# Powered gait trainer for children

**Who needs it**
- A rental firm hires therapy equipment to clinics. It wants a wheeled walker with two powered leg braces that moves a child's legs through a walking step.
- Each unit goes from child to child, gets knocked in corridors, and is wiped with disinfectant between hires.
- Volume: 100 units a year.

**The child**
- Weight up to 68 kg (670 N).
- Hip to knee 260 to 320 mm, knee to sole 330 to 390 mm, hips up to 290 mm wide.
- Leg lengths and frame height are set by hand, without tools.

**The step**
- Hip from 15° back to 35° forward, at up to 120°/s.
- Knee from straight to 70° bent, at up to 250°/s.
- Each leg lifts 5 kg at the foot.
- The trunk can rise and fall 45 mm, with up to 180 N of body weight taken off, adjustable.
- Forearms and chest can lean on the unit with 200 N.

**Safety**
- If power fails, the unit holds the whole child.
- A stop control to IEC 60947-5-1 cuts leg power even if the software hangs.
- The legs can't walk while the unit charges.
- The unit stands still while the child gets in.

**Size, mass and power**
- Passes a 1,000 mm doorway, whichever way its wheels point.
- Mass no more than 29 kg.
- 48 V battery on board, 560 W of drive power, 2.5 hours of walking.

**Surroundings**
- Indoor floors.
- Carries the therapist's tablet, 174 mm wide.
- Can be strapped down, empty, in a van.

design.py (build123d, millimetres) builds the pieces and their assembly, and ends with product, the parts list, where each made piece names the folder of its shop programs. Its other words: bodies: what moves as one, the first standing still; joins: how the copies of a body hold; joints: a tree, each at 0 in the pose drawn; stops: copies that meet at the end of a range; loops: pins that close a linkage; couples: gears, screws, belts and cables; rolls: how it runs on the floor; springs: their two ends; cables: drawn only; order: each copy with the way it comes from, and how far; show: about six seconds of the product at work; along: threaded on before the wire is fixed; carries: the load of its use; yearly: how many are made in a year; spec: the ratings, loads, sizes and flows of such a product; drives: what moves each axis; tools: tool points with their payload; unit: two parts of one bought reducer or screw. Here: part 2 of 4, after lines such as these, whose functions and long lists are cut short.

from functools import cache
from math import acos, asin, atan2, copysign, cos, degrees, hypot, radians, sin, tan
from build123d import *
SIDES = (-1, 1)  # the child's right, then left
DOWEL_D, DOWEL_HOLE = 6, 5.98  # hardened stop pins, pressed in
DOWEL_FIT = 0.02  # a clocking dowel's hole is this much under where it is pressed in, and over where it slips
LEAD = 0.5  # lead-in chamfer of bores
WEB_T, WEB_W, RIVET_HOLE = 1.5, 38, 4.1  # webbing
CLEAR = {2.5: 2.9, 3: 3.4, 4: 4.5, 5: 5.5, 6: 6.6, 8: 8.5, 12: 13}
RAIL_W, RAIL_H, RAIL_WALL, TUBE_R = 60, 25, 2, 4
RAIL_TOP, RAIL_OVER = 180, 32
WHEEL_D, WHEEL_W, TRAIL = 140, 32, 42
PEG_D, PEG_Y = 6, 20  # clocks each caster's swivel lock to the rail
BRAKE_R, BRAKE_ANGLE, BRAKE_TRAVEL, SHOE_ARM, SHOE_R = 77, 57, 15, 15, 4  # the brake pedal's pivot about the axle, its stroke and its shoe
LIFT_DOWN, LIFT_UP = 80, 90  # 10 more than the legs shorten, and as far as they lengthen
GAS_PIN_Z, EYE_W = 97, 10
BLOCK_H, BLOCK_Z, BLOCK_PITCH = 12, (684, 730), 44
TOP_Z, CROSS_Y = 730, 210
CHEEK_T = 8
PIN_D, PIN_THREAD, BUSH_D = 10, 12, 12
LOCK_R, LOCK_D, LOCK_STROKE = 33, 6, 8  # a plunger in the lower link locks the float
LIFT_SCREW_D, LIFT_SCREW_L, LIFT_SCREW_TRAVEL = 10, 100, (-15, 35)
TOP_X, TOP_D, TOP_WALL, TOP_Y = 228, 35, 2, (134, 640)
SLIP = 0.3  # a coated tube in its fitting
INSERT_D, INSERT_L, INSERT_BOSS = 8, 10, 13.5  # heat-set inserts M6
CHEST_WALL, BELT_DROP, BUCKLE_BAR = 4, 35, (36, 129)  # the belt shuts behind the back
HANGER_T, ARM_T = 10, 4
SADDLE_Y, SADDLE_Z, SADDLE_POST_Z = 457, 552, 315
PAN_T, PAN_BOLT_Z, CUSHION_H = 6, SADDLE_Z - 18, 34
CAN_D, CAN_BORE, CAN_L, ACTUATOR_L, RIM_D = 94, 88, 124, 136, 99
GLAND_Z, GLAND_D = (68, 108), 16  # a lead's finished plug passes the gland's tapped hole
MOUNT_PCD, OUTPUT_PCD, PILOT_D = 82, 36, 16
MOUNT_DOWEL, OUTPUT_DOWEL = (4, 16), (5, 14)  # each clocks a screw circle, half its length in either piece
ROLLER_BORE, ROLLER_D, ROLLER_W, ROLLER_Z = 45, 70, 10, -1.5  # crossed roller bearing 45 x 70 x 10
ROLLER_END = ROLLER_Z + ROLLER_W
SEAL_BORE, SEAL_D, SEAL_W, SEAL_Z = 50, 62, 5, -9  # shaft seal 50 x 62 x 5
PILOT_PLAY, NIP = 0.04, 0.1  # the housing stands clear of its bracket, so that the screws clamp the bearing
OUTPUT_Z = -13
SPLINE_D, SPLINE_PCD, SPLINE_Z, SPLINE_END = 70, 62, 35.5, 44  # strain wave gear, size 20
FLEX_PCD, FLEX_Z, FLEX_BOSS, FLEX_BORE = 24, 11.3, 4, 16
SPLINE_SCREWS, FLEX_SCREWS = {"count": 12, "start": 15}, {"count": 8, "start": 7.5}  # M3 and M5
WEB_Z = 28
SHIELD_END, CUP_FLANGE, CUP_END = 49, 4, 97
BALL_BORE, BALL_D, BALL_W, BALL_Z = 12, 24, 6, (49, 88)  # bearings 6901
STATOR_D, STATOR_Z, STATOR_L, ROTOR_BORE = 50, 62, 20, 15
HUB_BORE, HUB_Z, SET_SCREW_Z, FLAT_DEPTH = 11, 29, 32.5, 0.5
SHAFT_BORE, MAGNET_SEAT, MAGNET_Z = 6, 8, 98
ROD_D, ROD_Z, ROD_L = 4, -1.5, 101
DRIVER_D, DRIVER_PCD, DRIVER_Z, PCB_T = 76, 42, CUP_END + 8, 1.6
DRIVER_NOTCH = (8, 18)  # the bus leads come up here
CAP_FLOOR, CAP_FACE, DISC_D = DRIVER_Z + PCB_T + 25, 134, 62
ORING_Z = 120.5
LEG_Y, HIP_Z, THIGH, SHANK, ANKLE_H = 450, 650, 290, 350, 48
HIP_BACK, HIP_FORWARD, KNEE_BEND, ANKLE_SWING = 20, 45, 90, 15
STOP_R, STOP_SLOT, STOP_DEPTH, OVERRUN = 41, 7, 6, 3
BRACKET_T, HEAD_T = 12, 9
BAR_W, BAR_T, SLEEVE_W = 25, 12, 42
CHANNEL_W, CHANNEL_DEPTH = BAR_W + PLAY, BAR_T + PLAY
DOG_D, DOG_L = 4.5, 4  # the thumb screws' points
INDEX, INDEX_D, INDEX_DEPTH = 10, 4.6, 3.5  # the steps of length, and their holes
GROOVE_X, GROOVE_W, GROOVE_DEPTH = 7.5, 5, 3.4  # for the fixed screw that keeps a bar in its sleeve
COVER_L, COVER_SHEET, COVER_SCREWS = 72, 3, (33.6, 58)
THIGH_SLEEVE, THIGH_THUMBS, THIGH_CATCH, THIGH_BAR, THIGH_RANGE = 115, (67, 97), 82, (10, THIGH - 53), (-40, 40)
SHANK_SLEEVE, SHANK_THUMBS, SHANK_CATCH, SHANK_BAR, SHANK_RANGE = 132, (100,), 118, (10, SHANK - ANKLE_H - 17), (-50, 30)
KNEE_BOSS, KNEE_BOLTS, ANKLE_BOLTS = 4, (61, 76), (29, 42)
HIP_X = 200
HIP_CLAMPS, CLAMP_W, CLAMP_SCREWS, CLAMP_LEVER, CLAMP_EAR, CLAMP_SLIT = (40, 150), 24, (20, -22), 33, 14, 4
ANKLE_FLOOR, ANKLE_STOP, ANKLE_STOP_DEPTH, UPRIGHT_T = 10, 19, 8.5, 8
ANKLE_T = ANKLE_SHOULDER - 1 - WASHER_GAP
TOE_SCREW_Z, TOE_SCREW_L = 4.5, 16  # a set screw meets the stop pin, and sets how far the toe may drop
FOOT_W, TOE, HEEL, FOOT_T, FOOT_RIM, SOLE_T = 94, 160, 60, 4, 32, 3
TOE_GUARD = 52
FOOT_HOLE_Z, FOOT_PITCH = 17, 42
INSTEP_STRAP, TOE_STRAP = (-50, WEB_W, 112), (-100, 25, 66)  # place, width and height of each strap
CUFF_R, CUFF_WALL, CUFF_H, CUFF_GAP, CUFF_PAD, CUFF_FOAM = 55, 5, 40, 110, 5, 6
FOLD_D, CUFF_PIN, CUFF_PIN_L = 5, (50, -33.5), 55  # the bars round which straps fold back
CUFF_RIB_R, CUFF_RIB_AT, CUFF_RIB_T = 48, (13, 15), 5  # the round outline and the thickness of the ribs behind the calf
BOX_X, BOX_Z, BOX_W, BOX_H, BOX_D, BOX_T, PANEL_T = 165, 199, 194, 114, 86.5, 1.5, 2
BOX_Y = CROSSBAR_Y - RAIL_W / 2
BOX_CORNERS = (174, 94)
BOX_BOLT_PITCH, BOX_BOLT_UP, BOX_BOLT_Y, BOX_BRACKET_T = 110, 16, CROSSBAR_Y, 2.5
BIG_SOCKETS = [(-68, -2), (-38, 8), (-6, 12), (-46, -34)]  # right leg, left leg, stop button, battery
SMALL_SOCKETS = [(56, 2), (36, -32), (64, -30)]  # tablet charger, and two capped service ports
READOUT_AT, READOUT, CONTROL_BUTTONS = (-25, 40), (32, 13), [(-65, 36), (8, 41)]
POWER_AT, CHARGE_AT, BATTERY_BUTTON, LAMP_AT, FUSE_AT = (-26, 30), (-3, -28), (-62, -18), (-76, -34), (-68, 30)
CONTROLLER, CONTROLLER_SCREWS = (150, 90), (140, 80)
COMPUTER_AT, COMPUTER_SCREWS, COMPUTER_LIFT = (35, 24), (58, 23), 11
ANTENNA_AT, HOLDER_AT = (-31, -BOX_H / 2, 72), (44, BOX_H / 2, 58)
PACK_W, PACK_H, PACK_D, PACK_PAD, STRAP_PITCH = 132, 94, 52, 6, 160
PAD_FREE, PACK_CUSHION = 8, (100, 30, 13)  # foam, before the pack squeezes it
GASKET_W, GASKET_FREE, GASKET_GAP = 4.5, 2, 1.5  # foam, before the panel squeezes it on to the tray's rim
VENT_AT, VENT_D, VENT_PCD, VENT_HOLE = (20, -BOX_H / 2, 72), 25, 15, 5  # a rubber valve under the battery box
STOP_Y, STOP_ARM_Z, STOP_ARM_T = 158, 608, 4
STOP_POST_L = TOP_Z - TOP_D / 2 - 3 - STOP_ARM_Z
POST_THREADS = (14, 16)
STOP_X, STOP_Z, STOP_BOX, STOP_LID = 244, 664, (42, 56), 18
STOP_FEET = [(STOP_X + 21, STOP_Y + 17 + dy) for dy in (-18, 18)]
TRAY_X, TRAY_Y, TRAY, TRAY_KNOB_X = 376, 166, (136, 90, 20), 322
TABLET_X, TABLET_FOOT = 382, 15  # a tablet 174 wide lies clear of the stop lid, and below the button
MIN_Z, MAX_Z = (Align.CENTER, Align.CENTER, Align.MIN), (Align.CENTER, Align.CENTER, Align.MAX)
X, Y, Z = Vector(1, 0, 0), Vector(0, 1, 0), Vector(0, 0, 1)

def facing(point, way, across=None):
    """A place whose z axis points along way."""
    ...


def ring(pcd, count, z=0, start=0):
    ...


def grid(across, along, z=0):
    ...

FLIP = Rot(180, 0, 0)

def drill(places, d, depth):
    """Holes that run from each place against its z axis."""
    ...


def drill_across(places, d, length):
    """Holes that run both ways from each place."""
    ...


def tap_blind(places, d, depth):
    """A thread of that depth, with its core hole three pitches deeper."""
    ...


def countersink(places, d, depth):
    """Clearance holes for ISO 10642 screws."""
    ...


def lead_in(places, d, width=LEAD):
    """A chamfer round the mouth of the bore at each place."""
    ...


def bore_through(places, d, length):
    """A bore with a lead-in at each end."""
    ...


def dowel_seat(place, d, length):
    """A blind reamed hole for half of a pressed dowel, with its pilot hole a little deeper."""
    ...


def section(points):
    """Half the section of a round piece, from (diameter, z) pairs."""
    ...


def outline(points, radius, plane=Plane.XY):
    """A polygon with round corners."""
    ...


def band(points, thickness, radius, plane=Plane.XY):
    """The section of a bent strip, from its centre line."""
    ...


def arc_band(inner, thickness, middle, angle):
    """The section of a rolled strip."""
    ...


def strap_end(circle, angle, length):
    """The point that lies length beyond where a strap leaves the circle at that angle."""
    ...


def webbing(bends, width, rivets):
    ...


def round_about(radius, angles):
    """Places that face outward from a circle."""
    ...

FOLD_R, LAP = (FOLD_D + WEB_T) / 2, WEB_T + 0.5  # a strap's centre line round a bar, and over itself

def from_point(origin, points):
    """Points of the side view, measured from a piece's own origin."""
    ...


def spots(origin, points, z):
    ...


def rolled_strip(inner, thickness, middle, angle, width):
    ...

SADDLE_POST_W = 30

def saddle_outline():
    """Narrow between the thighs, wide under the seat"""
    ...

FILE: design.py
def make_saddle_pan():
    with BuildPart() as pan:
        extrude(saddle_outline(), PAN_T, dir=Z)
        extrude(outline([(-80, 1), (-24, -32), (24, -32), (118, -6), (118, 1)], 0.2, Plane.YZ), 12, both=True)
        for y in (58, 96):
            extrude(outline([(-66, 1), (-66, -2), (0, -18), (66, -2), (66, 1)], 0.2, Plane.XZ.offset(-y)), 2.5, both=True)
        Box(HANGER_T + 0.5, SADDLE_POST_W + 0.5, 32, align=MAX_Z, mode=Mode.SUBTRACT)
        drill_across([facing((0, 0, PAN_BOLT_Z - SADDLE_Z), X)], CLEAR[8], 24)
    return pan.part


def make_saddle_cushion():
    with BuildPart() as cushion:
        extrude(saddle_outline(), CUSHION_H, dir=Z)
        fillet(cushion.faces().sort_by(Axis.Z)[-1].edges(), 18)
    return cushion.part


# Actuator: hips and knees differ only in the ratio of their gear sets. Turned outlines are (diameter, z).

HOUSING_OUTSIDE = [(CAN_D - 1, NIP), (CAN_D, NIP + 0.5), (CAN_D, CAN_L - 0.5), (CAN_D - 1, CAN_L)]
HOUSING_FRONT = [(ROLLER_D + 1, NIP), (ROLLER_D, NIP + 0.5), (ROLLER_D, ROLLER_END), (64, ROLLER_END), (64, WEB_Z), (55, WEB_Z)]
HOUSING_REAR = [(CAN_BORE + 1, CAN_L), (CAN_BORE, CAN_L - 1.5), (CAN_BORE, 38), (SPLINE_D + 1, 38), (SPLINE_D, 37.5), (SPLINE_D, SPLINE_Z), (55, SPLINE_Z)]
HOUSING_RECESS = (91, 14, WEB_Z)  # saves weight round the flexspline
HOUSING_RELIEFS = [(HOUSING_RECESS[0], z - 29, z - 11) for z in GLAND_Z]  # and in the wall before each gland


def make_actuator_housing():
    with BuildPart() as housing:
        revolve(section([*HOUSING_OUTSIDE, *HOUSING_REAR, *HOUSING_FRONT[::-1]]), Axis.Z)
        for d, start, end in (HOUSING_RECESS, *HOUSING_RELIEFS):
            drill([Pos(0, 0, end)], d, end - start)
        tap_blind([p * FLIP for p in ring(MOUNT_PCD, 6, NIP, 30)], 4, 9.5)
        drill(ring(SPLINE_PCD, z=SPLINE_Z, **SPLINE_SCREWS), 3, SPLINE_Z - WEB_Z)
        dowel_seat(Pos(MOUNT_PCD / 2, 0, NIP) * FLIP, *MOUNT_DOWEL)
        drill([facing((CAN_D / 2, 0, z), X) for z in GLAND_Z], GLAND_D, 6)  # M16 x 1
    return housing.part


CAP_SPIGOT, CAP_START, CAP_SHOULDER = CAN_BORE - 0.1, 117, CAN_L + 0.3  # the cap seats on its spacers
CAP_OUTSIDE = [(CAP_SPIGOT - 1, CAP_START), (CAP_SPIGOT, CAP_START + 1), (CAP_SPIGOT, CAP_SHOULDER), (CAN_D - 1, CAP_SHOULDER), (CAN_D, CAP_SHOULDER + 0.5), (CAN_D, 129), (RIM_D, 132), (RIM_D, ACTUATOR_L - 1), (RIM_D - 2, ACTUATOR_L)]
CAP_RECESS = [(84, ACTUATOR_L), (80, CAP_FACE), (0, CAP_FACE)]
CAP_HOLLOW = [(83, CAP_START), (83, CAP_FLOOR), (0, CAP_FLOOR)]
CAP_GROOVE = (85.6, ORING_Z - 1.05, ORING_Z + 1.05)  # for an O-ring 85 x 1.5


def make_actuator_cap():
    d, start, end = CAP_GROOVE
    with BuildPart() as cap:
        revolve(section([*CAP_OUTSIDE, *CAP_RECESS, *CAP_HOLLOW[::-1]]), Axis.Z)
        revolve(section([(d, start), (CAN_D, start), (CAN_D, end), (d, end)]), Axis.Z, mode=Mode.SUBTRACT)
        drill(ring(DRIVER_PCD, 3, CAP_FACE, 60), CLEAR[3], CAP_FACE - CAP_FLOOR)
    return cap.part


def make_cap_disc():
    with BuildPart() as disc:
        Cylinder(DISC_D / 2, 1, align=MIN_Z)
        drill(ring(DRIVER_PCD, 3, 1, 60), CLEAR[3], 1)
    return disc.part


FLANGE_END, FLANGE_SPIGOT, FLANGE_SEAT = ROLLER_END - NIP, FLEX_Z + FLEX_BOSS - 1, ROLLER_BORE + 0.01  # the seat is shorter than the ring, and k5
FLANGE_INNER = [(FLEX_BORE - 1, FLANGE_SPIGOT), (FLEX_BORE - 0.01, FLANGE_SPIGOT - 0.5), (FLEX_BORE - 0.01, FLANGE_END),
                (ROLLER_BORE - 1, FLANGE_END), (FLANGE_SEAT, FLANGE_END - 0.5), (FLANGE_SEAT, ROLLER_Z), (SEAL_BORE, ROLLER_Z), (SEAL_BORE, OUTPUT_Z + 1.5)]
FLANGE_OUTER = [(PILOT_D - 1.05, OUTPUT_Z - 3), (PILOT_D - 0.05, OUTPUT_Z - 2.5), (PILOT_D - 0.05, OUTPUT_Z), (SEAL_BORE - 1.5, OUTPUT_Z), (SEAL_BORE, OUTPUT_Z + 1.5)]


def make_output_flange():
    """Its spigot, turned with the bearing's seat, centres the flexspline."""
    with BuildPart() as flange:
        revolve(section([(0, FLANGE_SPIGOT), *FLANGE_INNER, *FLANGE_OUTER[-2::-1], (0, OUTPUT_Z - 3)]), Axis.Z)
        tap_blind([p * FLIP for p in ring(OUTPUT_PCD, 6, OUTPUT_Z)], 5, 12.5)
        dowel_seat(Pos(0, OUTPUT_PCD / 2, OUTPUT_Z) * FLIP, *OUTPUT_DOWEL)
        tap_blind(ring(FLEX_PCD, z=FLANGE_END, **FLEX_SCREWS), 5, 10.5)
        drill([Pos(0, 0, FLANGE_SPIGOT)], ROD_D + 0.05, FLANGE_SPIGOT - ROD_Z)
    return flange.part


def make_bearing_clamp():
    """Lies under the flexspline, ground parallel, and clamps the roller bearing's inner ring."""
    thickness = FLEX_Z - ROLLER_END
    with BuildPart() as clamp:
        Cylinder(26, thickness, align=MIN_Z)
        drill([Pos(0, 0, thickness)], FLEX_BORE + 0.4, thickness)
        drill(ring(FLEX_PCD, z=thickness, **FLEX_SCREWS), CLEAR[5], thickness)
    return clamp.part


SHIELD_D, SHIELD_SPIGOT = 76, BALL_Z[0] + BALL_W
SHIELD_OUTSIDE = [(STATOR_D - 1, SHIELD_SPIGOT), (STATOR_D, SHIELD_SPIGOT - 0.5), (STATOR_D, SHIELD_END), (SHIELD_D, SHIELD_END), (SHIELD_D, SPLINE_END - 2)]
SHIELD_SEAT = [(BALL_D + 1, SHIELD_SPIGOT), (BALL_D, SHIELD_SPIGOT - 0.5), (BALL_D, BALL_Z[0]), (20, BALL_Z[0]), (20, SPLINE_END + 1.5)]
SHIELD_PILOT = [(SPLINE_D + 1, SPLINE_END - 2), (SPLINE_D + PILOT_PLAY, SPLINE_END - 1.5), (SPLINE_D + PILOT_PLAY, SPLINE_END), (54, SPLINE_END), (54, SPLINE_END + 1.5), (20, SPLINE_END + 1.5)]


def make_motor_shield():
    with BuildPart() as shield:
        revolve(section([*SHIELD_OUTSIDE, *SHIELD_PILOT, *SHIELD_SEAT[-2::-1]]), Axis.Z)
        drill(ring(SPLINE_PCD, z=SHIELD_END, **SPLINE_SCREWS), CLEAR[3], SHIELD_END - SPLINE_END)
    return shield.part


CUP_BORE, CUP_FLOOR, WASHER_Z = STATOR_D + 0.05, BALL_Z[1], BALL_Z[1] + BALL_W
CUP_OUTSIDE = [(54, CUP_END), (55, CUP_END - 0.5), (55, SHIELD_END + CUP_FLANGE), (70, SHIELD_END + CUP_FLANGE), (70, SHIELD_END)]
CUP_INSIDE = [(CUP_BORE + 1, SHIELD_END), (CUP_BORE, SHIELD_END + 0.5), (CUP_BORE, STATOR_Z + STATOR_L), (48, STATOR_Z + STATOR_L), (48, CUP_FLOOR), (BALL_D + 1, CUP_FLOOR),
              (BALL_D, CUP_FLOOR + 0.5), (BALL_D, WASHER_Z + 0.6), (19, WASHER_Z + 0.6), (19, CUP_END)]
LEAD_R, LEAD_ANGLE, WINDOW_DEPTH = 19, 120, CUP_END - CUP_FLOOR + 0.5


def lead_window():
    """The motor's leads leave the cup here with their plug on."""
    with BuildSketch(Plane.XY.offset(CUP_END)) as window:
        with PolarLocations(LEAD_R, 1, LEAD_ANGLE):
            RectangleRounded(10, 21, 2.8)
    return window.sketch


def make_motor_cup():
    with BuildPart() as cup:
        revolve(section([*CUP_OUTSIDE, *CUP_INSIDE]), Axis.Z)
        drill(ring(SPLINE_PCD, z=SHIELD_END + CUP_FLANGE, **SPLINE_SCREWS), CLEAR[3], CUP_FLANGE)
        drill(ring(DRIVER_PCD, 3, CUP_END, 60), 3, CUP_END - CUP_FLOOR)
        extrude(lead_window(), WINDOW_DEPTH, dir=-Z, mode=Mode.SUBTRACT)
    return cup.part


SHAFT_END = MAGNET_Z + 3
SHAFT_FRONT = [(HUB_BORE - 1, HUB_Z), (HUB_BORE - 0.02, HUB_Z + 0.5), (HUB_BORE - 0.02, SPLINE_END - 0.5), (BALL_BORE, SPLINE_END), (BALL_BORE, BALL_Z[0] + BALL_W),
               (ROTOR_BORE - 0.05, BALL_Z[0] + BALL_W), (ROTOR_BORE - 0.05, STATOR_Z + STATOR_L), (18, STATOR_Z + STATOR_L), (18, STATOR_Z + STATOR_L + 2)]
SHAFT_REAR = [(MAGNET_SEAT - 0.65, SHAFT_END), (MAGNET_SEAT - 0.05, SHAFT_END - 0.3), (MAGNET_SEAT - 0.05, MAGNET_Z), (BALL_BORE - 1, MAGNET_Z), (BALL_BORE, MAGNET_Z - 0.5), (BALL_BORE, BALL_Z[1]),
              (15, BALL_Z[1]), (15, STATOR_Z + STATOR_L + 2), (18, STATOR_Z + STATOR_L + 2)]
FLAT_END = SET_SCREW_Z + 3.5


def make_rotor_shaft():
    with BuildPart() as shaft:
        revolve(section([(SHAFT_BORE, HUB_Z), *SHAFT_FRONT, *SHAFT_REAR[-2::-1], (SHAFT_BORE, SHAFT_END)]), Axis.Z)
        with Locations((HUB_BORE / 2 - FLAT_DEPTH, 0, FLAT_END)):  # for the wave generator's set screw
            Box(2, HUB_BORE, FLAT_END - HUB_Z, align=(Align.MIN, Align.CENTER, Align.MAX), mode=Mode.SUBTRACT)
    return shaft.part


def make_encoder_rod():
    with BuildPart() as rod:
        Cylinder(ROD_D / 2, ROD_L, align=MIN_Z)
    return rod.part


def make_driver_board():
    with BuildPart() as board:
        Cylinder(DRIVER_D / 2, PCB_T, align=MIN_Z)
        drill(ring(DRIVER_PCD, 3, PCB_T, 60), 3.2, PCB_T)
        with BuildSketch():
            with Locations((DRIVER_D / 2, 0)):
                RectangleRounded(2 * DRIVER_NOTCH[0], DRIVER_NOTCH[1], 4)
        extrude(amount=PCB_T, mode=Mode.SUBTRACT)
    return board.part


# Legs: x along the walker, y up the leg, z outward, from the joint's axis

HIP_TURNS, KNEE_TURNS = [270 - 30 * s for s in SIDES], [90 - 30 * s for s in SIDES]  # the glands of hip and knee face each other


def joint_face(stop_angles, turns):
    """What both brackets have: the actuator's pilot, dowel hole and screws, the seal's seat, and the stop pin's hole."""
    drill([Pos()], ROLLER_D + PILOT_PLAY, -ROLLER_Z)
    drill([Pos()], SEAL_D, -SEAL_Z)
    drill([Pos()], SEAL_BORE + 3, BRACKET_T)
    lead_in([Pos()], ROLLER_D + PILOT_PLAY)
    lead_in([Pos(0, 0, ROLLER_Z)], SEAL_D, 2 * LEAD)
    countersink([p * FLIP for p in ring(MOUNT_PCD, 6, -BRACKET_T, 30)], 4, BRACKET_T)
    bore_through([stop_place(a) for a in stop_angles], DOWEL_HOLE, BRACKET_T)
    bore_through([Rot(0, 0, a) * Pos(MOUNT_PCD / 2, 0) for a in turns], MOUNT_DOWEL[0] + DOWEL_FIT, BRACKET_T)


def stop_place(angle):
    return Pos(STOP_R * sin(radians(angle)), STOP_R * cos(radians(angle)))


HIP_STOP, KNEE_STOP = (HIP_FORWARD - HIP_BACK) / 2, KNEE_BEND / 2
CLAMP_HOLES = [(x, TOP_Z - HIP_Z + y) for x in HIP_CLAMPS for y in CLAMP_SCREWS]


def make_left_hip_bracket():
    end = HIP_CLAMPS[1] + 18
    with BuildPart() as bracket:
        with BuildSketch() as plate:
            Circle(CAN_D / 2)
            Polygon((-CAN_D / 2, 0), (CAN_D / 2, 0), (72, 47), (end, 47), (end, 111), (14, 111), align=None)
            fillet([v for v in plate.vertices() if v.Y > -1], 10)
            with Locations((sum(HIP_CLAMPS) / 2, 79)):
                RectangleRounded(82, 42, 12, mode=Mode.SUBTRACT)
        extrude(amount=-BRACKET_T)
        joint_face([HIP_STOP], HIP_TURNS[1:])
        countersink([Pos(x, y, -BRACKET_T) * FLIP for x, y in CLAMP_HOLES], 6, BRACKET_T)
    return bracket.part


def make_right_hip_bracket():
    with BuildPart() as bracket:
        add(mirror(make_left_hip_bracket(), Plane.YZ, mode=Mode.PRIVATE))
    return bracket.part


CLAMP_FOOT, CLAMP_TOP = TOP_X - HIP_X, 42


def hip_clamp_outline():
    with BuildSketch() as collar:
        Circle(25)
        Polygon((-CLAMP_FOOT, -30), (-6, -30), (13.5, -21), (CLAMP_EAR, 0), (CLAMP_EAR, CLAMP_TOP), (-CLAMP_FOOT, CLAMP_TOP), align=None)
        fillet([v for v in collar.vertices() if v.X > 0 and 10 < v.Y < 30], 6.5)
        fillet([v for v in collar.vertices() if abs(v.Y) > 27], 3)
    return collar.sketch


def make_hip_clamp():
    """A slit collar about the top rail, which runs along z."""
    with BuildPart() as clamp:
        extrude(hip_clamp_outline(), CLAMP_W / 2, both=True)
        drill_across([Pos()], TOP_D + SLIP, CLAMP_W)
        Box(CLAMP_SLIT, CLAMP_TOP, CLAMP_W, align=(Align.CENTER, Align.MIN, Align.CENTER), mode=Mode.SUBTRACT)
        drill([facing((CLAMP_EAR, CLAMP_LEVER, 0), X)], CLEAR[6], CLAMP_EAR)
        drill([facing((-CLAMP_FOOT, CLAMP_LEVER, 0), -X)], 6, CLAMP_FOOT)
        tap_blind([facing((-CLAMP_FOOT, y, 0), -X) for y in CLAMP_SCREWS], 6, 14.5)
    return clamp.part


def stop_slot(radius, swing, width):
    """The arc in which a stop pin runs, shut in where no finger gets at it."""
    with BuildSketch() as slot:
        SlotArc(CenterArc((0, 0), radius, 90 - swing / 2, swing, mode=Mode.PRIVATE), width)
    return slot.sketch


HIP_SLOT, KNEE_SLOT = [(STOP_R, swing + 2 * OVERRUN, STOP_SLOT) for swing in (HIP_BACK + HIP_FORWARD, KNEE_BEND)]


def head_pocket(side):
    """Saves weight each side of the output flange"""
    with BuildSketch() as pocket:
        SlotArc(CenterArc((0, 0), 35, 270 + side * 48, side * 62, mode=Mode.PRIVATE), 16)
    return pocket.sketch


def link_head(length):
    """A disc and its tail."""
    with BuildSketch() as head:
        Circle(CAN_D / 2)
        Rectangle(SLEEVE_W, length, align=(Align.CENTER, Align.MAX))
        fillet([v for v in head.vertices() if abs(abs(v.X) - SLEEVE_W / 2) < 0.01 and -length + 1 < v.Y < 0], 8)
    return head.sketch


def cover_screws(sleeve_end, z):
    return [Pos(0, COVER_L / 2 - sleeve_end, z) * p * FLIP for p in grid(*COVER_SCREWS)]


def leg_head(length, slot, thumbs, catch):
    """Bolts to an output flange; the bar slides in the channel on its inner side."""
    with BuildPart() as head:
        extrude(link_head(length), HEAD_T, dir=-Z)
        with BuildSketch(Plane.XY.offset(-HEAD_T)):
            with Locations((0, -length)):
                Rectangle(SLEEVE_W, length - 28, align=(Align.CENTER, Align.MIN))
                Rectangle(CHANNEL_W, length, align=(Align.CENTER, Align.MIN), mode=Mode.SUBTRACT)
        extrude(amount=-CHANNEL_DEPTH)
        for hollow in (stop_slot(*slot), *map(head_pocket, SIDES)):
            extrude(hollow, STOP_DEPTH, dir=-Z, mode=Mode.SUBTRACT)
        for d, y in ((PILOT_D, 0), (OUTPUT_DOWEL[0] + DOWEL_FIT, OUTPUT_PCD / 2)):
            drill([Pos(0, y)], d, HEAD_T)
            lead_in([Pos(0, y)], d)
        countersink([p * FLIP for p in ring(OUTPUT_PCD, 6, -HEAD_T)], 5, HEAD_T)
        drill([Pos(0, -r) for r in thumbs], 6, HEAD_T)
        drill([Pos(GROOVE_X, -catch)], 4, HEAD_T)
        tap_blind(cover_screws(length, -HEAD_T - CHANNEL_DEPTH), 4, 10.5)
    return head.part


def make_thigh_head():
    return leg_head(THIGH_SLEEVE, HIP_SLOT, THIGH_THUMBS, THIGH_CATCH)


def make_shank_head():
    return leg_head(SHANK_SLEEVE, KNEE_SLOT, SHANK_THUMBS, SHANK_CATCH)


def catch_groove(catch, travel):
    """Its ends meet the fixed catch screw, and stop the slide."""
    with BuildSketch() as groove:
        with Locations((GROOVE_X, -catch - sum(travel) / 2)):
            SlotOverall(travel[1] - travel[0] + 4, GROOVE_W, rotation=90)
    return groove.sketch


def leg_bar(reach, travel, thumbs, catch, holes):
    """A flat bar whose outer face is z = 0. The thumb screws' points enter its row of holes, and press it on to the cover."""
    with BuildPart() as bar:
        with Locations((0, -reach[0])):
            Box(BAR_W, reach[1] - reach[0], BAR_T, align=(Align.CENTER, Align.MAX, Align.MAX))
        drill([Pos(0, -r) for r in range(thumbs[0] + travel[0], thumbs[-1] + travel[1] + 1, INDEX)], INDEX_D, INDEX_DEPTH)
        extrude(catch_groove(catch, travel), GROOVE_DEPTH, dir=-Z, mode=Mode.SUBTRACT)
        countersink(*holes, BAR_T)
    return bar.part


def make_thigh_bar():
    return leg_bar(THIGH_BAR, THIGH_RANGE, THIGH_THUMBS, THIGH_CATCH, ([Pos(0, y - THIGH, -BAR_T) * FLIP for y in KNEE_BOLTS], 6))


def make_shank_bar():
    return leg_bar(SHANK_BAR, SHANK_RANGE, SHANK_THUMBS, SHANK_CATCH, ([Pos(0, y - SHANK + ANKLE_H) for y in ANKLE_BOLTS], 5))


def make_slide_cover():
    with BuildPart() as cover:
        with BuildSketch():
            RectangleRounded(SLEEVE_W, COVER_L, 2)
        extrude(amount=-COVER_SHEET)
        drill(grid(*COVER_SCREWS), CLEAR[4], COVER_SHEET)
    return cover.part


KNEE_TOP = 86


def knee_outline():
    with BuildSketch() as plate:
        Circle(CAN_D / 2)
        Rectangle(SLEEVE_W, KNEE_TOP, align=(Align.CENTER, Align.MIN))
        fillet([v for v in plate.vertices() if 10 < v.Y < KNEE_TOP - 1], 7)
    return plate.sketch


def make_knee_bracket():
    """The thigh bar lies between two walls on its inner side."""
    with BuildPart() as bracket:
        extrude(knee_outline(), BRACKET_T, dir=-Z)
        with BuildSketch() as boss:
            with Locations((0, KNEE_TOP)):
                Rectangle(SLEEVE_W, KNEE_TOP - 50, align=(Align.CENTER, Align.MAX))
        extrude(boss.sketch, KNEE_BOSS)
        with BuildSketch(Plane.XY.offset(-BRACKET_T)):
            add(boss.sketch)
            Rectangle(BAR_W + 0.2, 2 * KNEE_TOP, mode=Mode.SUBTRACT)
        extrude(amount=-BAR_T)
        joint_face([-KNEE_STOP, KNEE_STOP], KNEE_TURNS)  # one hole of each pair for each leg
        drill([Pos(0, y, KNEE_BOSS) for y in KNEE_BOLTS], 6, KNEE_BOSS + BRACKET_T)
    return bracket.part


ANKLE_SLOT = (ANKLE_STOP, 2 * ANKLE_SWING, DOWEL_D + 0.2)


def make_ankle_block():
    with BuildPart() as block:
        with BuildSketch() as plate:
            with Locations((0, -16)):
                Rectangle(SLEEVE_W - 2, 66, align=(Align.CENTER, Align.MIN))
            fillet(plate.vertices().group_by(Axis.Y)[0], 15)
        extrude(amount=ANKLE_T)
        with BuildSketch(Plane.XY.offset(ANKLE_FLOOR)):
            with Locations((0, 12.5)):
                RectangleRounded(BAR_W + 0.2, 60, 4.2, align=(Align.CENTER, Align.MIN))
        extrude(amount=ANKLE_T, mode=Mode.SUBTRACT)
        extrude(stop_slot(*ANKLE_SLOT), ANKLE_STOP_DEPTH, dir=Z, mode=Mode.SUBTRACT)
        drill_across([facing((0, ANKLE_STOP, TOE_SCREW_Z), X)], 5, SLEEVE_W)  # from both edges, for either leg
        bore_through([Pos(0, 0, ANKLE_T)], BUSH_D, ANKLE_T)
        drill([Pos(0, y, ANKLE_FLOOR) for y in ANKLE_BOLTS], 5, ANKLE_FLOOR)
    return block.part


UPRIGHT_HOLES = [(s * FOOT_PITCH / 2, FOOT_HOLE_Z - ANKLE_H) for s in SIDES]


def make_foot_upright():
    with BuildPart() as upright:
        extrude(outline([(-30, -43), (30, -43), (30, -22), (12, 29), (-12, 29), (-30, -22)], 6), UPRIGHT_T, dir=Z)
        drill([Pos(0, 0, UPRIGHT_T)], 8, UPRIGHT_T)
        bore_through([Pos(0, ANKLE_STOP, UPRIGHT_T)], DOWEL_HOLE, UPRIGHT_T)
        drill([Pos(*p, UPRIGHT_T) for p in UPRIGHT_HOLES], 5, UPRIGHT_T)
    return upright.part


FOOT_FLAT = FOOT_W - 4 * FOOT_T


def sole_outline():
    with BuildSketch() as face:
        with Locations((0, HEEL - 2 * FOOT_T)):
            Rectangle(FOOT_FLAT, TOE + HEEL - 4 * FOOT_T, align=(Align.CENTER, Align.MAX))
        fillet(face.vertices().group_by(Axis.Y)[0], 8)
    return face.sketch

def make_foot_plate():
    """A tray with side and heel rims and a guard before the toes; its top face lies at z = 0, under the ankle."""
    x, heel, toe, z = (FOOT_W - FOOT_T) / 2, HEEL - FOOT_T / 2, FOOT_T / 2 - TOE, -FOOT_T / 2
    with BuildPart() as plate:
        extrude(sole_outline(), FOOT_T, dir=-Z)
        extrude(band([(-x, FOOT_RIM), (-x, z), (x, z), (x, FOOT_RIM)], FOOT_T, 1.5 * FOOT_T, Plane.XZ.offset(-42)), 158, dir=-Y)
        extrude(band([(toe, TOE_GUARD), (toe, z), (heel, z), (heel, FOOT_RIM)], FOOT_T, 1.5 * FOOT_T, Plane.YZ), 30, both=True)
        fillet(plate.edges().filter_by(lambda e: e.length < FOOT_T + 1 and e.center().Z > FOOT_RIM - 1), 10)
        drill_across([facing((0, s * FOOT_PITCH / 2, FOOT_HOLE_Z), X) for s in SIDES], CLEAR[5], FOOT_W)  # the key passes the far pair
        drill_across([facing((0, strap[0], FOOT_HOLE_Z), X) for strap in (INSTEP_STRAP, TOE_STRAP)], RIVET_HOLE, FOOT_W)
    return plate.part


def make_sole():
    with BuildPart() as sole:
        extrude(sole_outline(), SOLE_T, dir=Z)
    return sole.part


def foot_strap(height, width, side):
    """Bends, width and rivet of a strap (side 1) or of the flap that laps it by 110 with hook and loop (side -1); x runs outward and y up."""
    x, inner = (FOOT_W + WEB_T) / 2, 33
    near, far = [(centre, height - inner - WEB_T, side * (inner + WEB_T * (side < 0))) for centre in (x - inner, inner + WEB_T - x)[::side]]
    return [(side * x, 5, 0), near, far, strap_end(far, 90 + side * 65, 3)], width, [facing((side * (x + WEB_T / 2), FOOT_HOLE_Z, 0), side * X)]


FOOT_STRAPS = {f"{name} {half}": foot_strap(height, width, side) for name, (_, width, height) in (("Instep", INSTEP_STRAP), ("Toe", TOE_STRAP)) for half, side in (("strap", 1), ("flap", -1))}


def make_instep_strap():
    return webbing(*FOOT_STRAPS["Instep strap"])


def make_instep_flap():
    return webbing(*FOOT_STRAPS["Instep flap"])


def make_toe_strap():
    return webbing(*FOOT_STRAPS["Toe strap"])


def make_toe_flap():
    return webbing(*FOOT_STRAPS["Toe flap"])


CUFF_RIVETS = round_about(CUFF_R + WEB_T, (48, 66))


def make_cuff_shell():
    """Open to the front, about the calf's axis; turned over for the other leg."""
    face, (x, y) = CUFF_R - 1 + CUFF_PAD, CUFF_PIN
    ear = [(face, -17), (face, y - 2), (x + 2, y - 8), (x - 6, y - 5), (x - 7, y + 4), (x - 1, -22), (face - CUFF_PAD, -22), (face - CUFF_PAD, -17)]
    with BuildPart() as shell:
        extrude(arc_band(CUFF_R - CUFF_WALL, CUFF_WALL, 90, 360 - CUFF_GAP), CUFF_H / 2, both=True)
        with BuildSketch(Plane.YZ.offset(face)):
            RectangleRounded(SLEEVE_W, COVER_L, 2)
        extrude(amount=-CUFF_PAD)
        with Locations((face, 0)):  # gusset
            Box(face - CUFF_R + CUFF_WALL - 1, SLEEVE_W, CUFF_H, align=(Align.MAX, Align.CENTER, Align.CENTER))
        for s in SIDES:  # a rib above and below the strap carries the calf's push to the bar
            with BuildSketch(Plane.XY.offset(s * (WEB_W + 1) / 2)):
                with Locations(CUFF_RIB_AT):
                    Circle(CUFF_RIB_R)
                Circle(CUFF_R - CUFF_WALL, mode=Mode.SUBTRACT)
                split(bisect_by=Plane.YZ.offset(face), keep=Keep.BOTTOM)
            extrude(amount=CUFF_RIB_T, dir=s * Z)
        for s in SIDES:  # the ears of the strap's pin
            with BuildSketch(Plane.XY.offset(s * CUFF_PIN_L / 2)):
                Polygon(*ear[::-1], align=None)
            extrude(amount=(CUFF_PIN_L - WEB_W - 1) / 2, dir=-s * Z)
        drill_across([Pos(x, y)], FOLD_D + 0.2, CUFF_PIN_L)
        drill([facing((face, p.position.X, p.position.Y), X) for p in grid(*COVER_SCREWS)], CLEAR[4], CUFF_PAD)
        drill(CUFF_RIVETS, RIVET_HOLE, 2 * CUFF_WALL)
    return shell.part


CUFF_LINER = (CUFF_R - CUFF_WALL - CUFF_FOAM, CUFF_FOAM, 180, 345, 64)
CUFF_WRAP = (0, 0, CUFF_R + WEB_T / 2)
CUFF_LAP = (0, 0, -CUFF_WRAP[2] - LAP)
CUFF_STRAP = [strap_end(CUFF_WRAP, 36, -3), CUFF_WRAP, (*CUFF_PIN, -FOLD_R), CUFF_LAP, strap_end(CUFF_LAP, 180, 3)]


def make_cuff_liner():
    """Wraps the calf; its ends meet in the shell's opening, so that the leg goes in from the front."""
    return rolled_strip(*CUFF_LINER)


def make_cuff_strap():
    """Riveted behind the calf, it wraps shell and shin, folds back round the pin, and laps itself by 120 with hook and loop."""
    return webbing(CUFF_STRAP, WEB_W, CUFF_RIVETS)


# Boxes

BOX_NUTS = [Pos(s * BOX_BOLT_PITCH / 2, BOX_BOLT_UP, BOX_T) for s in SIDES]
STRAP_NUTS = [Pos(s * STRAP_PITCH / 2, 0, BOX_T) for s in SIDES]


def box_tray():
    """The rear wall and four sides, bent from one blank."""
    x, y, z, bend = (BOX_W - BOX_T) / 2, (BOX_H - BOX_T) / 2, BOX_T / 2, 2 * BOX_T
    rim = BOX_D - GASKET_GAP  # the pillars carry the panel, and leave this gap for its gasket
    with BuildPart() as tray:
        extrude(band([(-x, rim), (-x, z), (x, z), (x, rim)], BOX_T, 1.5 * BOX_T, Plane.XZ), BOX_H / 2 - bend - 1, both=True)
        extrude(band([(-y, rim), (-y, z), (y, z), (y, rim)], BOX_T, 1.5 * BOX_T, Plane.YZ), BOX_W / 2 - bend - 1, both=True)
        with Locations([(s * x, 0, rim) for s in SIDES]):  # the sides widen to close the corners
            Box(BOX_T, BOX_H - 2 * BOX_T - 1, rim - bend - 2, align=MAX_Z)
        with Locations([(0, s * y, rim) for s in SIDES]):
            Box(BOX_W - BOX_T, BOX_T, rim - bend - 2, align=MAX_Z)
        drill(grid(*BOX_CORNERS, BOX_T), CLEAR[4], BOX_T)
        drill(BOX_NUTS, 6.4, BOX_T)
    return tray.part


def make_control_tray():
    with BuildPart() as tray:
        add(box_tray())
        drill(grid(*CONTROLLER_SCREWS, BOX_T), 4.2, BOX_T)
        drill([facing(ANTENNA_AT, -Y)], 12.3, BOX_T)
    return tray.part


def make_battery_tray():
    with BuildPart() as tray:
        add(box_tray())
        drill(STRAP_NUTS, 5.4, BOX_T)
        drill([facing(VENT_AT, -Y) * p for p in (Pos(), *ring(VENT_PCD, 6))], VENT_HOLE, BOX_T)  # the valve's stem, and the holes that it covers
    return tray.part


def on_panel(points):
    return [Pos(*p, PANEL_T) for p in points]


def box_panel():
    with BuildPart() as panel:
        with BuildSketch():
            RectangleRounded(BOX_W, BOX_H, 2)
        extrude(amount=PANEL_T)
        drill(grid(*BOX_CORNERS, PANEL_T), CLEAR[4], PANEL_T)
    return panel.part


def make_control_panel():
    with BuildPart() as panel:
        add(box_panel())
        drill(on_panel(BIG_SOCKETS), 20.3, PANEL_T)
        drill(on_panel(SMALL_SOCKETS), 12.3, PANEL_T)
        drill(on_panel(CONTROL_BUTTONS), 12.3, PANEL_T)
        with Locations(READOUT_AT):
            Box(READOUT[0] + 0.2, READOUT[1] + 0.2, PANEL_T, align=MIN_Z, mode=Mode.SUBTRACT)
    return panel.part


def make_battery_panel():
    with BuildPart() as panel:
        add(box_panel())
        drill(on_panel([POWER_AT, CHARGE_AT]), 20.3, PANEL_T)
        drill(on_panel([BATTERY_BUTTON, FUSE_AT]), 12.3, PANEL_T)
        drill(on_panel([LAMP_AT]), 8.3, PANEL_T)
    return panel.part


def make_panel_gasket():
    """Glued behind a panel, it lies on the tray's rim."""
    with BuildPart() as gasket:
        with BuildSketch():
            RectangleRounded(BOX_W, BOX_H, 2)
            Rectangle(BOX_W - 2 * GASKET_W, BOX_H - 2 * GASKET_W, mode=Mode.SUBTRACT)
        extrude(amount=GASKET_FREE)
    return gasket.part


def make_box_bracket():
    """An angle on the crossbar, behind each box; its origin is the crossbar's top front edge."""
    t, up = BOX_BRACKET_T, BOX_Z + BOX_BOLT_UP - RAIL_TOP
    with BuildPart() as bracket:
        extrude(band([(t / 2, up + 14), (t / 2, t / 2), (BOX_BOLT_Y - BOX_Y + 14, t / 2)], t, 1.5 * t, Plane.YZ), BOX_BOLT_PITCH / 2 + 14, both=True)
        drill([facing((s * BOX_BOLT_PITCH / 2, t, up), Y) for s in SIDES], CLEAR[5], t)
        drill([Pos(s * BOX_BOLT_PITCH / 2, BOX_BOLT_Y - BOX_Y, t) for s in SIDES], CLEAR[6], t)
        for plane in (Plane.XY.shift_origin((0, 23, 0)), Plane.ZX.shift_origin((0, 0, 25)).rotated((0, 90, 0))):  # windows save weight
            with BuildSketch(plane):
                RectangleRounded(76, 24, 8)
            extrude(amount=t, mode=Mode.SUBTRACT)
    return bracket.part


def make_controller_board():
    with BuildPart() as board:
        with BuildSketch():
            RectangleRounded(*CONTROLLER, 3)
        extrude(amount=PCB_T)
        drill(grid(*CONTROLLER_SCREWS, PCB_T), 3.2, PCB_T)
        drill([Pos(*COMPUTER_AT) * p for p in grid(*COMPUTER_SCREWS, PCB_T)], 2.7, PCB_T)
    return board.part


def make_battery_pad():
    with BuildPart() as pad:
        with BuildSketch():
            RectangleRounded(PACK_W - 32, PACK_H, 4)
        extrude(amount=PAD_FREE)
    return pad.part


def make_battery_cushion():
    with BuildPart() as cushion:
        with BuildSketch():
            RectangleRounded(*PACK_CUSHION[:2], 4)
        extrude(amount=PACK_CUSHION[2])
    return cushion.part


def make_battery_strap():
    """A hat over the pack, whose feet stand on the clinch nuts of the rear wall."""
    x, foot, top = PACK_W / 2 + 2, 2 + BOX_T / 2, PACK_PAD + PACK_D + BOX_T / 2
    end = STRAP_PITCH / 2 + 8
    with BuildPart() as strap:
        extrude(band([(-end, foot), (-x, foot), (-x, top), (x, top), (x, foot), (end, foot)], BOX_T, 1.5 * BOX_T, Plane.XZ), 15, both=True)
        drill([Pos(s * STRAP_PITCH / 2, 0, 2 + BOX_T) for s in SIDES], CLEAR[4], BOX_T)
    return strap.part


# Stop button and tablet holder

STOP_POST_TOP = [(17, STOP_POST_L), (18, STOP_POST_L - 0.5), (18, STOP_POST_L - 16), (24, STOP_POST_L - 16), (26, STOP_POST_L - 17)]
STOP_POST_FOOT = [(21, 0), (22, 0.5), (22, 20), (26, 22)]
STOP_POST_RINGS = [(24, z, z + 2) for z in (26, STOP_POST_L - 25)]


def make_stop_post():
    with BuildPart() as post:
        revolve(section([(0, STOP_POST_L), *STOP_POST_TOP, *STOP_POST_FOOT[::-1], (0, 0)]), Axis.Z)
        for d, start, end in STOP_POST_RINGS:
            revolve(section([(d, start), (2 * d, start), (2 * d, end), (d, end)]), Axis.Z, mode=Mode.SUBTRACT)
        tap_blind([Pos(0, 0, STOP_POST_L)], 6, POST_THREADS[0])
        tap_blind([FLIP], 8, POST_THREADS[1])
    return post.part


STOP_ORIGIN = (TOP_X, STOP_Y)
TRAY_SCREWS = [(TRAY_KNOB_X, TRAY_Y), (TABLET_X, TRAY_Y)]


def make_stop_arm():
    edge = [(TOP_X - 15, STOP_Y - 16), (TRAY_X + 16, STOP_Y - 12), (TRAY_X + 16, STOP_Y + 28), (STOP_X + 42, STOP_Y + 46), (STOP_X, STOP_Y + 46), (TOP_X - 15, STOP_Y + 14)]
    with BuildPart() as arm:
        extrude(outline(from_point(STOP_ORIGIN, edge), 8), STOP_ARM_T, dir=-Z)
        drill([Pos()], CLEAR[8], STOP_ARM_T)
        drill(spots(STOP_ORIGIN, STOP_FEET, 0), 4.5, STOP_ARM_T)
        drill(spots(STOP_ORIGIN, TRAY_SCREWS, 0), CLEAR[6], STOP_ARM_T)
    return arm.part


LID_SCREWS, STOP_GLAND = 42, (20, STOP_ARM_Z + 22 - STOP_Z)
HATCH, HATCH_T = facing((17, -STOP_BOX[1] / 2, 1), -Y, X), 1  # over the window through which the button's terminals are screwed
HATCH_SCREWS = [Pos(s * 10, -s * 5.5) for s in SIDES]


def make_stop_housing():
    """Open toward +x; its origin lies on the button's axis, at the closed end."""
    depth, size = STOP_BOX
    floor = STOP_ARM_Z - STOP_Z
    with BuildPart() as housing:
        extrude(outline([(-size / 2, floor), (size / 2, floor), (size / 2, size / 2), (-size / 2, size / 2)], 6, Plane.YZ), depth, dir=X)
        with BuildSketch(Plane.YZ.offset(3)):
            Rectangle(30, size - 6)
            Rectangle(size - 10, 30)
            with Locations((0, floor + 13)):
                Rectangle(30, 24, align=(Align.CENTER, Align.MIN))
                Rectangle(size - 5, 18, align=(Align.CENTER, Align.MIN))
        extrude(amount=depth - 6, mode=Mode.SUBTRACT)
        drill([facing((depth, 0, 0), X)], 40, 4)
        drill([facing((depth, p.position.X, p.position.Y), X) for p in grid(LID_SCREWS, LID_SCREWS)], 2.8, 14)
        drill([Pos(x - STOP_X, y - STOP_FEET[0][1] - 18, floor) * FLIP for x, y in STOP_FEET], 3.3, 12)
        drill([facing((STOP_GLAND[0], -size / 2, STOP_GLAND[1]), -Y)], 10.3, 3)
        drill([HATCH], 12, 6)
        drill([HATCH * p for p in HATCH_SCREWS], 2.4, 6)
    return housing.part


def make_stop_hatch():
    with BuildPart() as hatch:
        with BuildSketch():
            RectangleRounded(30, 22, 3)
        extrude(amount=HATCH_T)
        drill([Pos(0, 0, HATCH_T) * p for p in HATCH_SCREWS], 3.2, HATCH_T)
    return hatch.part


def make_stop_lid():
    """The yellow ground of the button, with a guard over it and a hood over the housing."""
    size = STOP_BOX[1]
    with BuildPart() as lid:
        with BuildSketch():
            RectangleRounded(size, size, 6)
        extrude(amount=4)
        extrude(arc_band(20, 3, 90, 250), STOP_LID, dir=Z)
        with BuildSketch(Plane.XY.offset(4)) as hood:
            RectangleRounded(size + 5, size + 5, 8.5)
            with Locations((0, -6)):
                Rectangle(2 * size, size, align=(Align.CENTER, Align.MAX), mode=Mode.SUBTRACT)
        extrude(amount=-38)
        with Locations((0, 18, -8)):  # its sides are open
            Box(2 * size, size, 30, align=(Align.CENTER, Align.MAX, Align.MAX), mode=Mode.SUBTRACT)
        with BuildSketch():
            RectangleRounded(size + 0.6, size + 0.6, 6.3)
        extrude(amount=-38, mode=Mode.SUBTRACT)
        drill([Pos(0, 0, 4)], 22.3, 4)  # IEC 60947-5-1, 22 mm
        drill(grid(LID_SCREWS, LID_SCREWS, 4), 3.8, 4)
    return lid.part


def make_tablet_tray():
    length, width, height = TRAY
    with BuildPart() as tray:
        with BuildSketch():
            RectangleRounded(length - 8, width - 8, 8)
        with BuildSketch(Plane.XY.offset(height)):
            RectangleRounded(length, width, 12)
        loft()
        with BuildSketch(Plane.XY.offset(4)):
            RectangleRounded(length - 12, width - 12, 6)
        with BuildSketch(Plane.XY.offset(height)):
            RectangleRounded(length - 5, width - 5, 9.5)
        loft(mode=Mode.SUBTRACT)
        with Locations((TRAY_KNOB_X - TRAY_X, 0)):
            Cylinder(INSERT_D, 13, align=MIN_Z)
        drill([Pos(TRAY_KNOB_X - TRAY_X, 0, 13)], INSERT_D, 13)
        drill([Pos(TABLET_X - TRAY_X, 0, 4)], CLEAR[6], 4)
    return tray.part


# Bought parts, drawn to their outside sizes

def turned(points):
    with BuildPart() as part:
        revolve(section(points), Axis.Z)
    return part.part


def sleeve(bore, d, start, end, edge=0):
    with BuildPart() as part:
        revolve(section([(bore, start), (d, start), (d, end), (bore, end)]), Axis.Z)
        if edge:
            chamfer(part.edges().filter_by(GeomType.CIRCLE), edge)
    return part.part


def hexagon(flats, z=0):
    with BuildSketch(Plane.XY.offset(z)) as face:
        RegularPolygon(flats / 2, 6, major_radius=False)
    return face.sketch


@cache
def screw(kind, d, length):
    """kind: cap (ISO 4762), button (ISO 7380), sunk (ISO 10642), flanged, pan or set (ISO 4026)."""
    cap = {2.5: 4.5, 3: 5.5, 4: 7, 5: 8.5, 6: 10, 8: 13}.get(d)
    button = {3: 5.7, 4: 7.6, 5: 9.5, 6: 10.5, 8: 14, 12: 21}.get(d)
    head = {"cap": lambda: [(d, 0), (cap, 0), (cap, 0.9 * d), (0.9 * cap, d)],
            "button": lambda: [(d, 0), (button, 0), (button, 0.1 * d), (0.85 * button, 0.33 * d), (0.5 * button, 0.55 * d)],
            "sunk": lambda: [(d, -0.62 * d), (2.24 * d, 0)],
            "flanged": lambda: [(d, 0), (2.4 * d, 0), (2.4 * d, 0.12 * d), (1.7 * d, 0.25 * d), (0.95 * d, 0.5 * d)],
            "pan": lambda: [(d, 0), (1.9 * d, 0), (1.9 * d, 0.45 * d), (1.25 * d, 0.8 * d)],
            "set": lambda: [(d, 0)]}[kind]()
    top = head[-1][1]
    with BuildPart() as part:
        revolve(section([(0, -length), (0.8 * d, -length), (d, 0.1 * d - length), *head, (0, top)]), Axis.Z)
        extrude(hexagon({"cap": 0.8, "set": 0.5}.get(kind, 0.6) * d, top), 0.4 * d, dir=-Z, mode=Mode.SUBTRACT)
    return part.part


@cache
def nut(d, flats, height):
    with BuildPart() as part:
        extrude(hexagon(flats), height, dir=Z)
        drill([Pos(0, 0, height)], d, height)
    return part.part


@cache
def dowel(d, length):
    return turned([(0, 0), (0.8 * d, 0), (d, 0.1 * d), (d, length - 0.1 * d), (0.8 * d, length), (0, length)])


def clinch_nut(d, shank, body):
    return turned([(d, -0.9), (shank, -0.9), (shank, 0), (body, 0), (body, 2), (d, 2)])


def flanged_bush(length):
    return turned([(PIN_D, 1), (18, 1), (18, 0), (BUSH_D, 0), (BUSH_D, 0.8 - length), (BUSH_D - 0.8, -length), (PIN_D, -length)])


def thumb_screw(length):
    """M6 with a dog point, which lies at z = 0."""
    return turned([(0, 0), (DOG_D, 0), (DOG_D, DOG_L), (6, DOG_L), (6, length), (11, length), (11, length + 3), (20, length + 4), (20, length + 8), (16, length + 10), (0, length + 10)])


@cache
def rivet(grip):
    return turned([(0, -grip - 2.4), (7, -grip - 0.4), (7, -grip), (4, -grip), (4, 0), (7, 0), (7, 0.4), (0, 2.4)])


def make_lift_screw():
    """A star knob, whose hub's face is z = 0, on a long stud."""
    with BuildPart() as knob:
        Cylinder(LIFT_SCREW_D / 2, LIFT_SCREW_L, align=MIN_Z)
        Cylinder(10, 14, align=MAX_Z)
        with BuildSketch(Plane.XY.offset(-14)) as star:
            Circle(25)
            with PolarLocations(28, 6):
                Circle(8, mode=Mode.SUBTRACT)
            fillet(star.vertices(), 3)
        extrude(amount=-12)
    return knob.part


def make_lock_body():
    with BuildPart() as body:
        revolve(section([(LOCK_D + 0.05, -CHEEK_T), (12, -CHEEK_T), (12, 0), (16, 0), (16, 4), (12, 4), (12, 14), (LOCK_D + 0.05, 14)]), Axis.Z)
        extrude(hexagon(14, 4), 6, dir=Z)
        drill([Pos(0, 0, 10)], 9, LOCK_STROKE + 4)
        drill([Pos(0, 0, 14)], LOCK_D + 0.05, 14)
    return body.part


def make_lock_pin():
    """Drawn back into its rest position, with the float free."""
    tip, knob = 0.3 - CHEEK_T, 14 + LOCK_STROKE
    return turned([(0, tip), (LOCK_D - 1, tip), (LOCK_D, tip + 0.5), (LOCK_D, 6), (8.9, 6), (8.9, 10), (LOCK_D, 10), (LOCK_D, knob), (14, knob), (14, knob + 6), (25, knob + 9), (22, knob + 14), (0, knob + 15)])


def make_trunk_buckle():
    """Plug and socket, shut, with a bar for the belt at each end."""
    with BuildPart() as buckle:
        with BuildSketch(Plane.XZ):
            RectangleRounded(2 * BUCKLE_BAR[0] + 14, WEB_W + 12, 5)
            with Locations([(s * (BUCKLE_BAR[0] + 4), 0) for s in SIDES]):
                Rectangle(19, WEB_W + 1, mode=Mode.SUBTRACT)
            with Locations([(-6, s * (WEB_W / 2 + 13)) for s in SIDES]):  # for the fingers that press the catches
                Circle(13, mode=Mode.SUBTRACT)
        extrude(amount=5, both=True)
        with Locations([(s * BUCKLE_BAR[0], 0) for s in SIDES]):
            Cylinder(FOLD_D / 2, WEB_W + 2)
    return buckle.part


def pillar(d, flats, length, stud=0):
    """A hexagon spacer, tapped at the top, with a stud or a second thread at the bottom."""
    with BuildPart() as part:
        extrude(hexagon(flats), length, dir=Z)
        drill([Pos(0, 0, length)], d, min(length - 1, 3 * d))
        if stud:
            Cylinder(d / 2, stud, align=MAX_Z)
        else:
            drill([FLIP], d, 3 * d)
    return part.part


def make_caster_stem():
    """The swivel head, with the lock's pedal; z = 0 is the rail's underside."""
    with BuildPart() as stem:
        revolve(section([(0, -18), (20, -18), (20, -8), (56, -8), (56, 0), (12, 0), (12, -17), (0, -17)]), Axis.Z)
        extrude(band([(20, 8), (58, 8), (58, -40), (-6, -40), (-6, -24)], 6, 12).moved(Pos(0, 0, -7.5)), 7, dir=Z)
        with Locations((0, PEG_Y)):
            Cylinder(PEG_D / 2, RAIL_WALL, align=MIN_Z)
    return stem.part


STEM_Z = RAIL_TOP - RAIL_H
BRAKE_AT = (TRAIL + BRAKE_R * cos(radians(BRAKE_ANGLE)), WHEEL_D / 2 - STEM_Z + BRAKE_R * sin(radians(BRAKE_ANGLE)))


def make_caster_fork():
    axle, top = (TRAIL, WHEEL_D / 2 - STEM_Z), -8.1
    with BuildPart() as fork:
        revolve(section([(0, top), (60, top), (64, top - 2), (64, -19), (60, -19), (60, -22), (66, -22), (66, -70), (0, -70)]), Axis.Z)
        extrude(outline([(0, -14), (36, -14), (TRAIL + 20, axle[1] - 16), (TRAIL - 12, axle[1] - 16), (0, -66)], 10, Plane.YZ), 24, both=True)
        with BuildSketch(Plane.YZ):  # the brake's ears
            with Locations((BRAKE_AT[0] - 30, BRAKE_AT[1])):
                SlotCenterToCenter(60, 12)
        extrude(amount=24, both=True)
        with Locations((0, *BRAKE_AT)):
            Box(WHEEL_W + 2, 80, 14, mode=Mode.SUBTRACT)
        drill_across([facing((0, *axle), X)], WHEEL_D + 4, WHEEL_W + 2)
        with Locations(facing((0, *BRAKE_AT), X)):
            Cylinder(2.5, 50)
        with Locations(facing((0, *axle), X)):
            Cylinder(5, 50)
            Cylinder(9, WHEEL_W + 4)
        drill([Pos(0, 0, top)], 20.1, 10.2)
    return fork.part


def make_caster_brake():
    """A tread about its pivot, off; trodden down, it latches with its shoe on the tyre."""
    reach = WHEEL_D / 2 + SHOE_R
    shoe = radians(180 + BRAKE_ANGLE + BRAKE_TRAVEL + degrees(acos((BRAKE_R ** 2 + SHOE_ARM ** 2 - reach ** 2) / (2 * BRAKE_R * SHOE_ARM))))
    with BuildPart() as brake:
        with BuildSketch(Plane.YZ):
            Circle(5)
            SlotCenterPoint((15, -5), (28, -9.5), 5)
            with Locations((SHOE_ARM * cos(shoe), SHOE_ARM * sin(shoe))):
                Circle(SHOE_R)
            Circle(2.55, mode=Mode.SUBTRACT)
        extrude(amount=WHEEL_W / 2 + 0.9, both=True)
    return brake.part


def make_caster_wheel():
    with BuildPart() as wheel:
        Cylinder(WHEEL_D / 2, WHEEL_W)
        fillet(wheel.edges().filter_by(GeomType.CIRCLE), 13)
        for s in SIDES:
            revolve(section([(34, s * 17), (106, s * 17), (98, s * 9), (38, s * 9)]), Axis.Z, mode=Mode.SUBTRACT)
        drill_across([Pos()], 18.1, WHEEL_W)
    return wheel.part


PISTON_Z, PISTON_L = 320 - GAS_PIN_Z, 10


def make_gas_cylinder():
    top, low = PISTON_Z + PISTON_L + LIFT_UP, PISTON_Z - LIFT_DOWN
    with BuildPart() as cylinder:
        revolve(section([(0, 14), (22, 14), (22, top + 12), (10.1, top + 12), (10.1, top), (18, top), (18, low), (0, low)]), Axis.Z)
        with BuildSketch(Plane.XZ):
            with Locations((0, 6)):
                SlotOverall(30, 18, rotation=90)
            Circle(4.05, mode=Mode.SUBTRACT)
        extrude(amount=EYE_W / 2, both=True)
    return cylinder.part


ROD_THREAD = (BLOCK_Z[0] - BLOCK_H / 2 - GAS_PIN_Z, BLOCK_Z[0] + BLOCK_H / 2 + 8 - GAS_PIN_Z)


def make_gas_rod():
    return turned([(0, PISTON_Z), (17.9, PISTON_Z), (17.9, PISTON_Z + PISTON_L), (10, PISTON_Z + PISTON_L), (10, ROD_THREAD[0]), (8, ROD_THREAD[0]), (8, ROD_THREAD[1]), (0, ROD_THREAD[1])])


def make_release_head():
    with BuildPart() as head:
        Box(20, 20, 22, align=MIN_Z)
        drill([FLIP], 8, 10)
    return head.part


def make_release_button():
    with BuildPart() as button:
        with BuildSketch():
            RectangleRounded(18, 30, 5)
        extrude(amount=12)
        fillet(button.faces().sort_by(Axis.Z)[-1].edges(), 3)
    return button.part


def make_clamp_lever():
    with BuildPart() as lever:
        revolve(section([(0, -32), (6, -32), (6, 0), (13, 0), (13, 14), (9, 17), (0, 17)]), Axis.Z)
        with BuildSketch(Plane.XY.offset(9)):
            with Locations((22, 0)):
                SlotOverall(52, 9)
        extrude(amount=5)
    return lever.part


def make_flexspline():
    with BuildPart() as flexspline:
        revolve(section([(FLEX_BORE, FLEX_Z), (32, FLEX_Z), (32, FLEX_Z + 0.5), (50.5, FLEX_Z + 0.5), (50.5, SPLINE_END - 0.5), (49, SPLINE_END - 0.5), (49, FLEX_Z + 1.3), (32, FLEX_Z + 1.3),
                         (32, FLEX_Z + FLEX_BOSS), (FLEX_BORE, FLEX_Z + FLEX_BOSS)]), Axis.Z)
        drill(ring(FLEX_PCD, z=FLEX_Z + FLEX_BOSS, **FLEX_SCREWS), CLEAR[5], FLEX_BOSS)
    return flexspline.part


def make_circular_spline():
    with BuildPart() as spline:
        add(sleeve(50.7, SPLINE_D, SPLINE_Z, SPLINE_END, 0.3))
        drill(ring(SPLINE_PCD, z=SPLINE_END, **SPLINE_SCREWS), CLEAR[3], SPLINE_END - SPLINE_Z)
    return spline.part


def make_wave_generator():
    with BuildPart() as generator:
        revolve(section([(HUB_BORE, HUB_Z), (20, HUB_Z), (20, SPLINE_Z + 0.5), (48.8, SPLINE_Z + 0.5), (48.8, SPLINE_END - 0.5), (HUB_BORE, SPLINE_END - 0.5)]), Axis.Z)
        drill([facing((10, 0, SET_SCREW_Z), X)], 3, 6)
    return generator.part


def make_stator():
    """Twelve wound teeth in a laminated ring."""
    with BuildPart() as stator:
        add(sleeve(31, STATOR_D, STATOR_Z, STATOR_Z + STATOR_L, 0.3))
        with Locations(*ring(39, 12, STATOR_Z + STATOR_L / 2)):
            Box(7, 8, STATOR_L + 8)
    return stator.part


def cable_gland(d, bore, height):
    with BuildPart() as gland:
        revolve(section([(bore, -5), (d, -5), (d, 0), (d + 2, 0), (d + 2, 0.6 * height), (bore + 3, height), (bore, height)]), Axis.Z)
        extrude(hexagon(d + 2), 3, dir=Z)
        drill([Pos(0, 0, height)], bore, height + 5)
    return gland.part


def make_o_ring():
    """Stretched on to its groove; the housing's bore squeezes it by a fifth."""
    with BuildPart() as o_ring:
        with BuildSketch(Plane.XZ):
            with Locations((CAP_GROOVE[0] / 2 + 0.75, 0)):
                Circle(0.75)
        revolve(axis=Axis.Z)
    return o_ring.part


def panel_part(d, flange, front, behind):
    """A round part in a panel, whose outer face is z = 0; a nut holds it from behind."""
    return turned([(0, -behind), (d - 3, -behind), (d - 3, -9), (d, -9), (d, 0), (flange, 0), (flange, 2), *front])


def keys(code, play, mode):
    """The main key and the coding key of a large connector."""
    with Locations(*[Rot(0, 0, a) * Pos(6, 0, 11) for a in (90, code)]):
        Box(2.5 + play, 2 + play, 6 + play, align=MAX_Z, mode=mode)


def panel_socket(d, code=None):
    with BuildPart() as socket:
        add(panel_part(d, d + 5, [(d - 2, 2), (d - 2, 11), (0, 11)], 16))
        if code:
            keys(code, 0.2, Mode.SUBTRACT)
    return socket.part


def cable_plug(d, length, code=None):
    with BuildPart() as plug:
        revolve(section([(0, 11), (d - 2, 11), (d - 2, 3), (d + 4, 3), (d + 4, 17), (d, 18), (d, 0.4 * length), (d + 3, 0.42 * length), (d + 3, 0.58 * length), (d - 3, 0.62 * length),
                         (0.5 * d, length), (0, length)]), Axis.Z)
        if code:
            keys(code, 0, Mode.ADD)
    return plug.part


def socket_cap(d):
    return turned([(0, 11), (d - 2, 11), (d - 2, 3), (d + 7, 3), (d + 7, 8), (d + 1, 9), (d + 1, 14), (d - 2, 14), (d - 2, 13), (0, 13)])


def make_charging_cap():
    with BuildPart() as cap:
        add(socket_cap(20))
        with BuildSketch(Plane.XY.offset(3)):  # its tether
            with Locations((0, 26)):
                SlotOverall(32, 6, rotation=90)
        extrude(amount=2)
    return cap.part


def make_antenna():
    return turned([(0, -7), (12, -7), (12, 0), (22, 0), (22, 12), (19, 14), (19, 42), (16, 47), (9, 50), (0, 50)])


def make_cable_holder():
    with BuildPart() as holder:
        revolve(section([(0, 0), (42, 0), (42, 1.5), (38, 3), (0, 3)]), Axis.Z)
        with Locations(facing((0, 0, 6), Y)):
            Cylinder(5.5, 12)
            Cylinder(2.8, 12, mode=Mode.SUBTRACT)
    return holder.part


def make_readout():
    with BuildPart() as readout:
        Box(READOUT[0] + 4, READOUT[1] + 4, 2, align=MIN_Z)
        Box(*READOUT, 14, align=MAX_Z)
    return readout.part
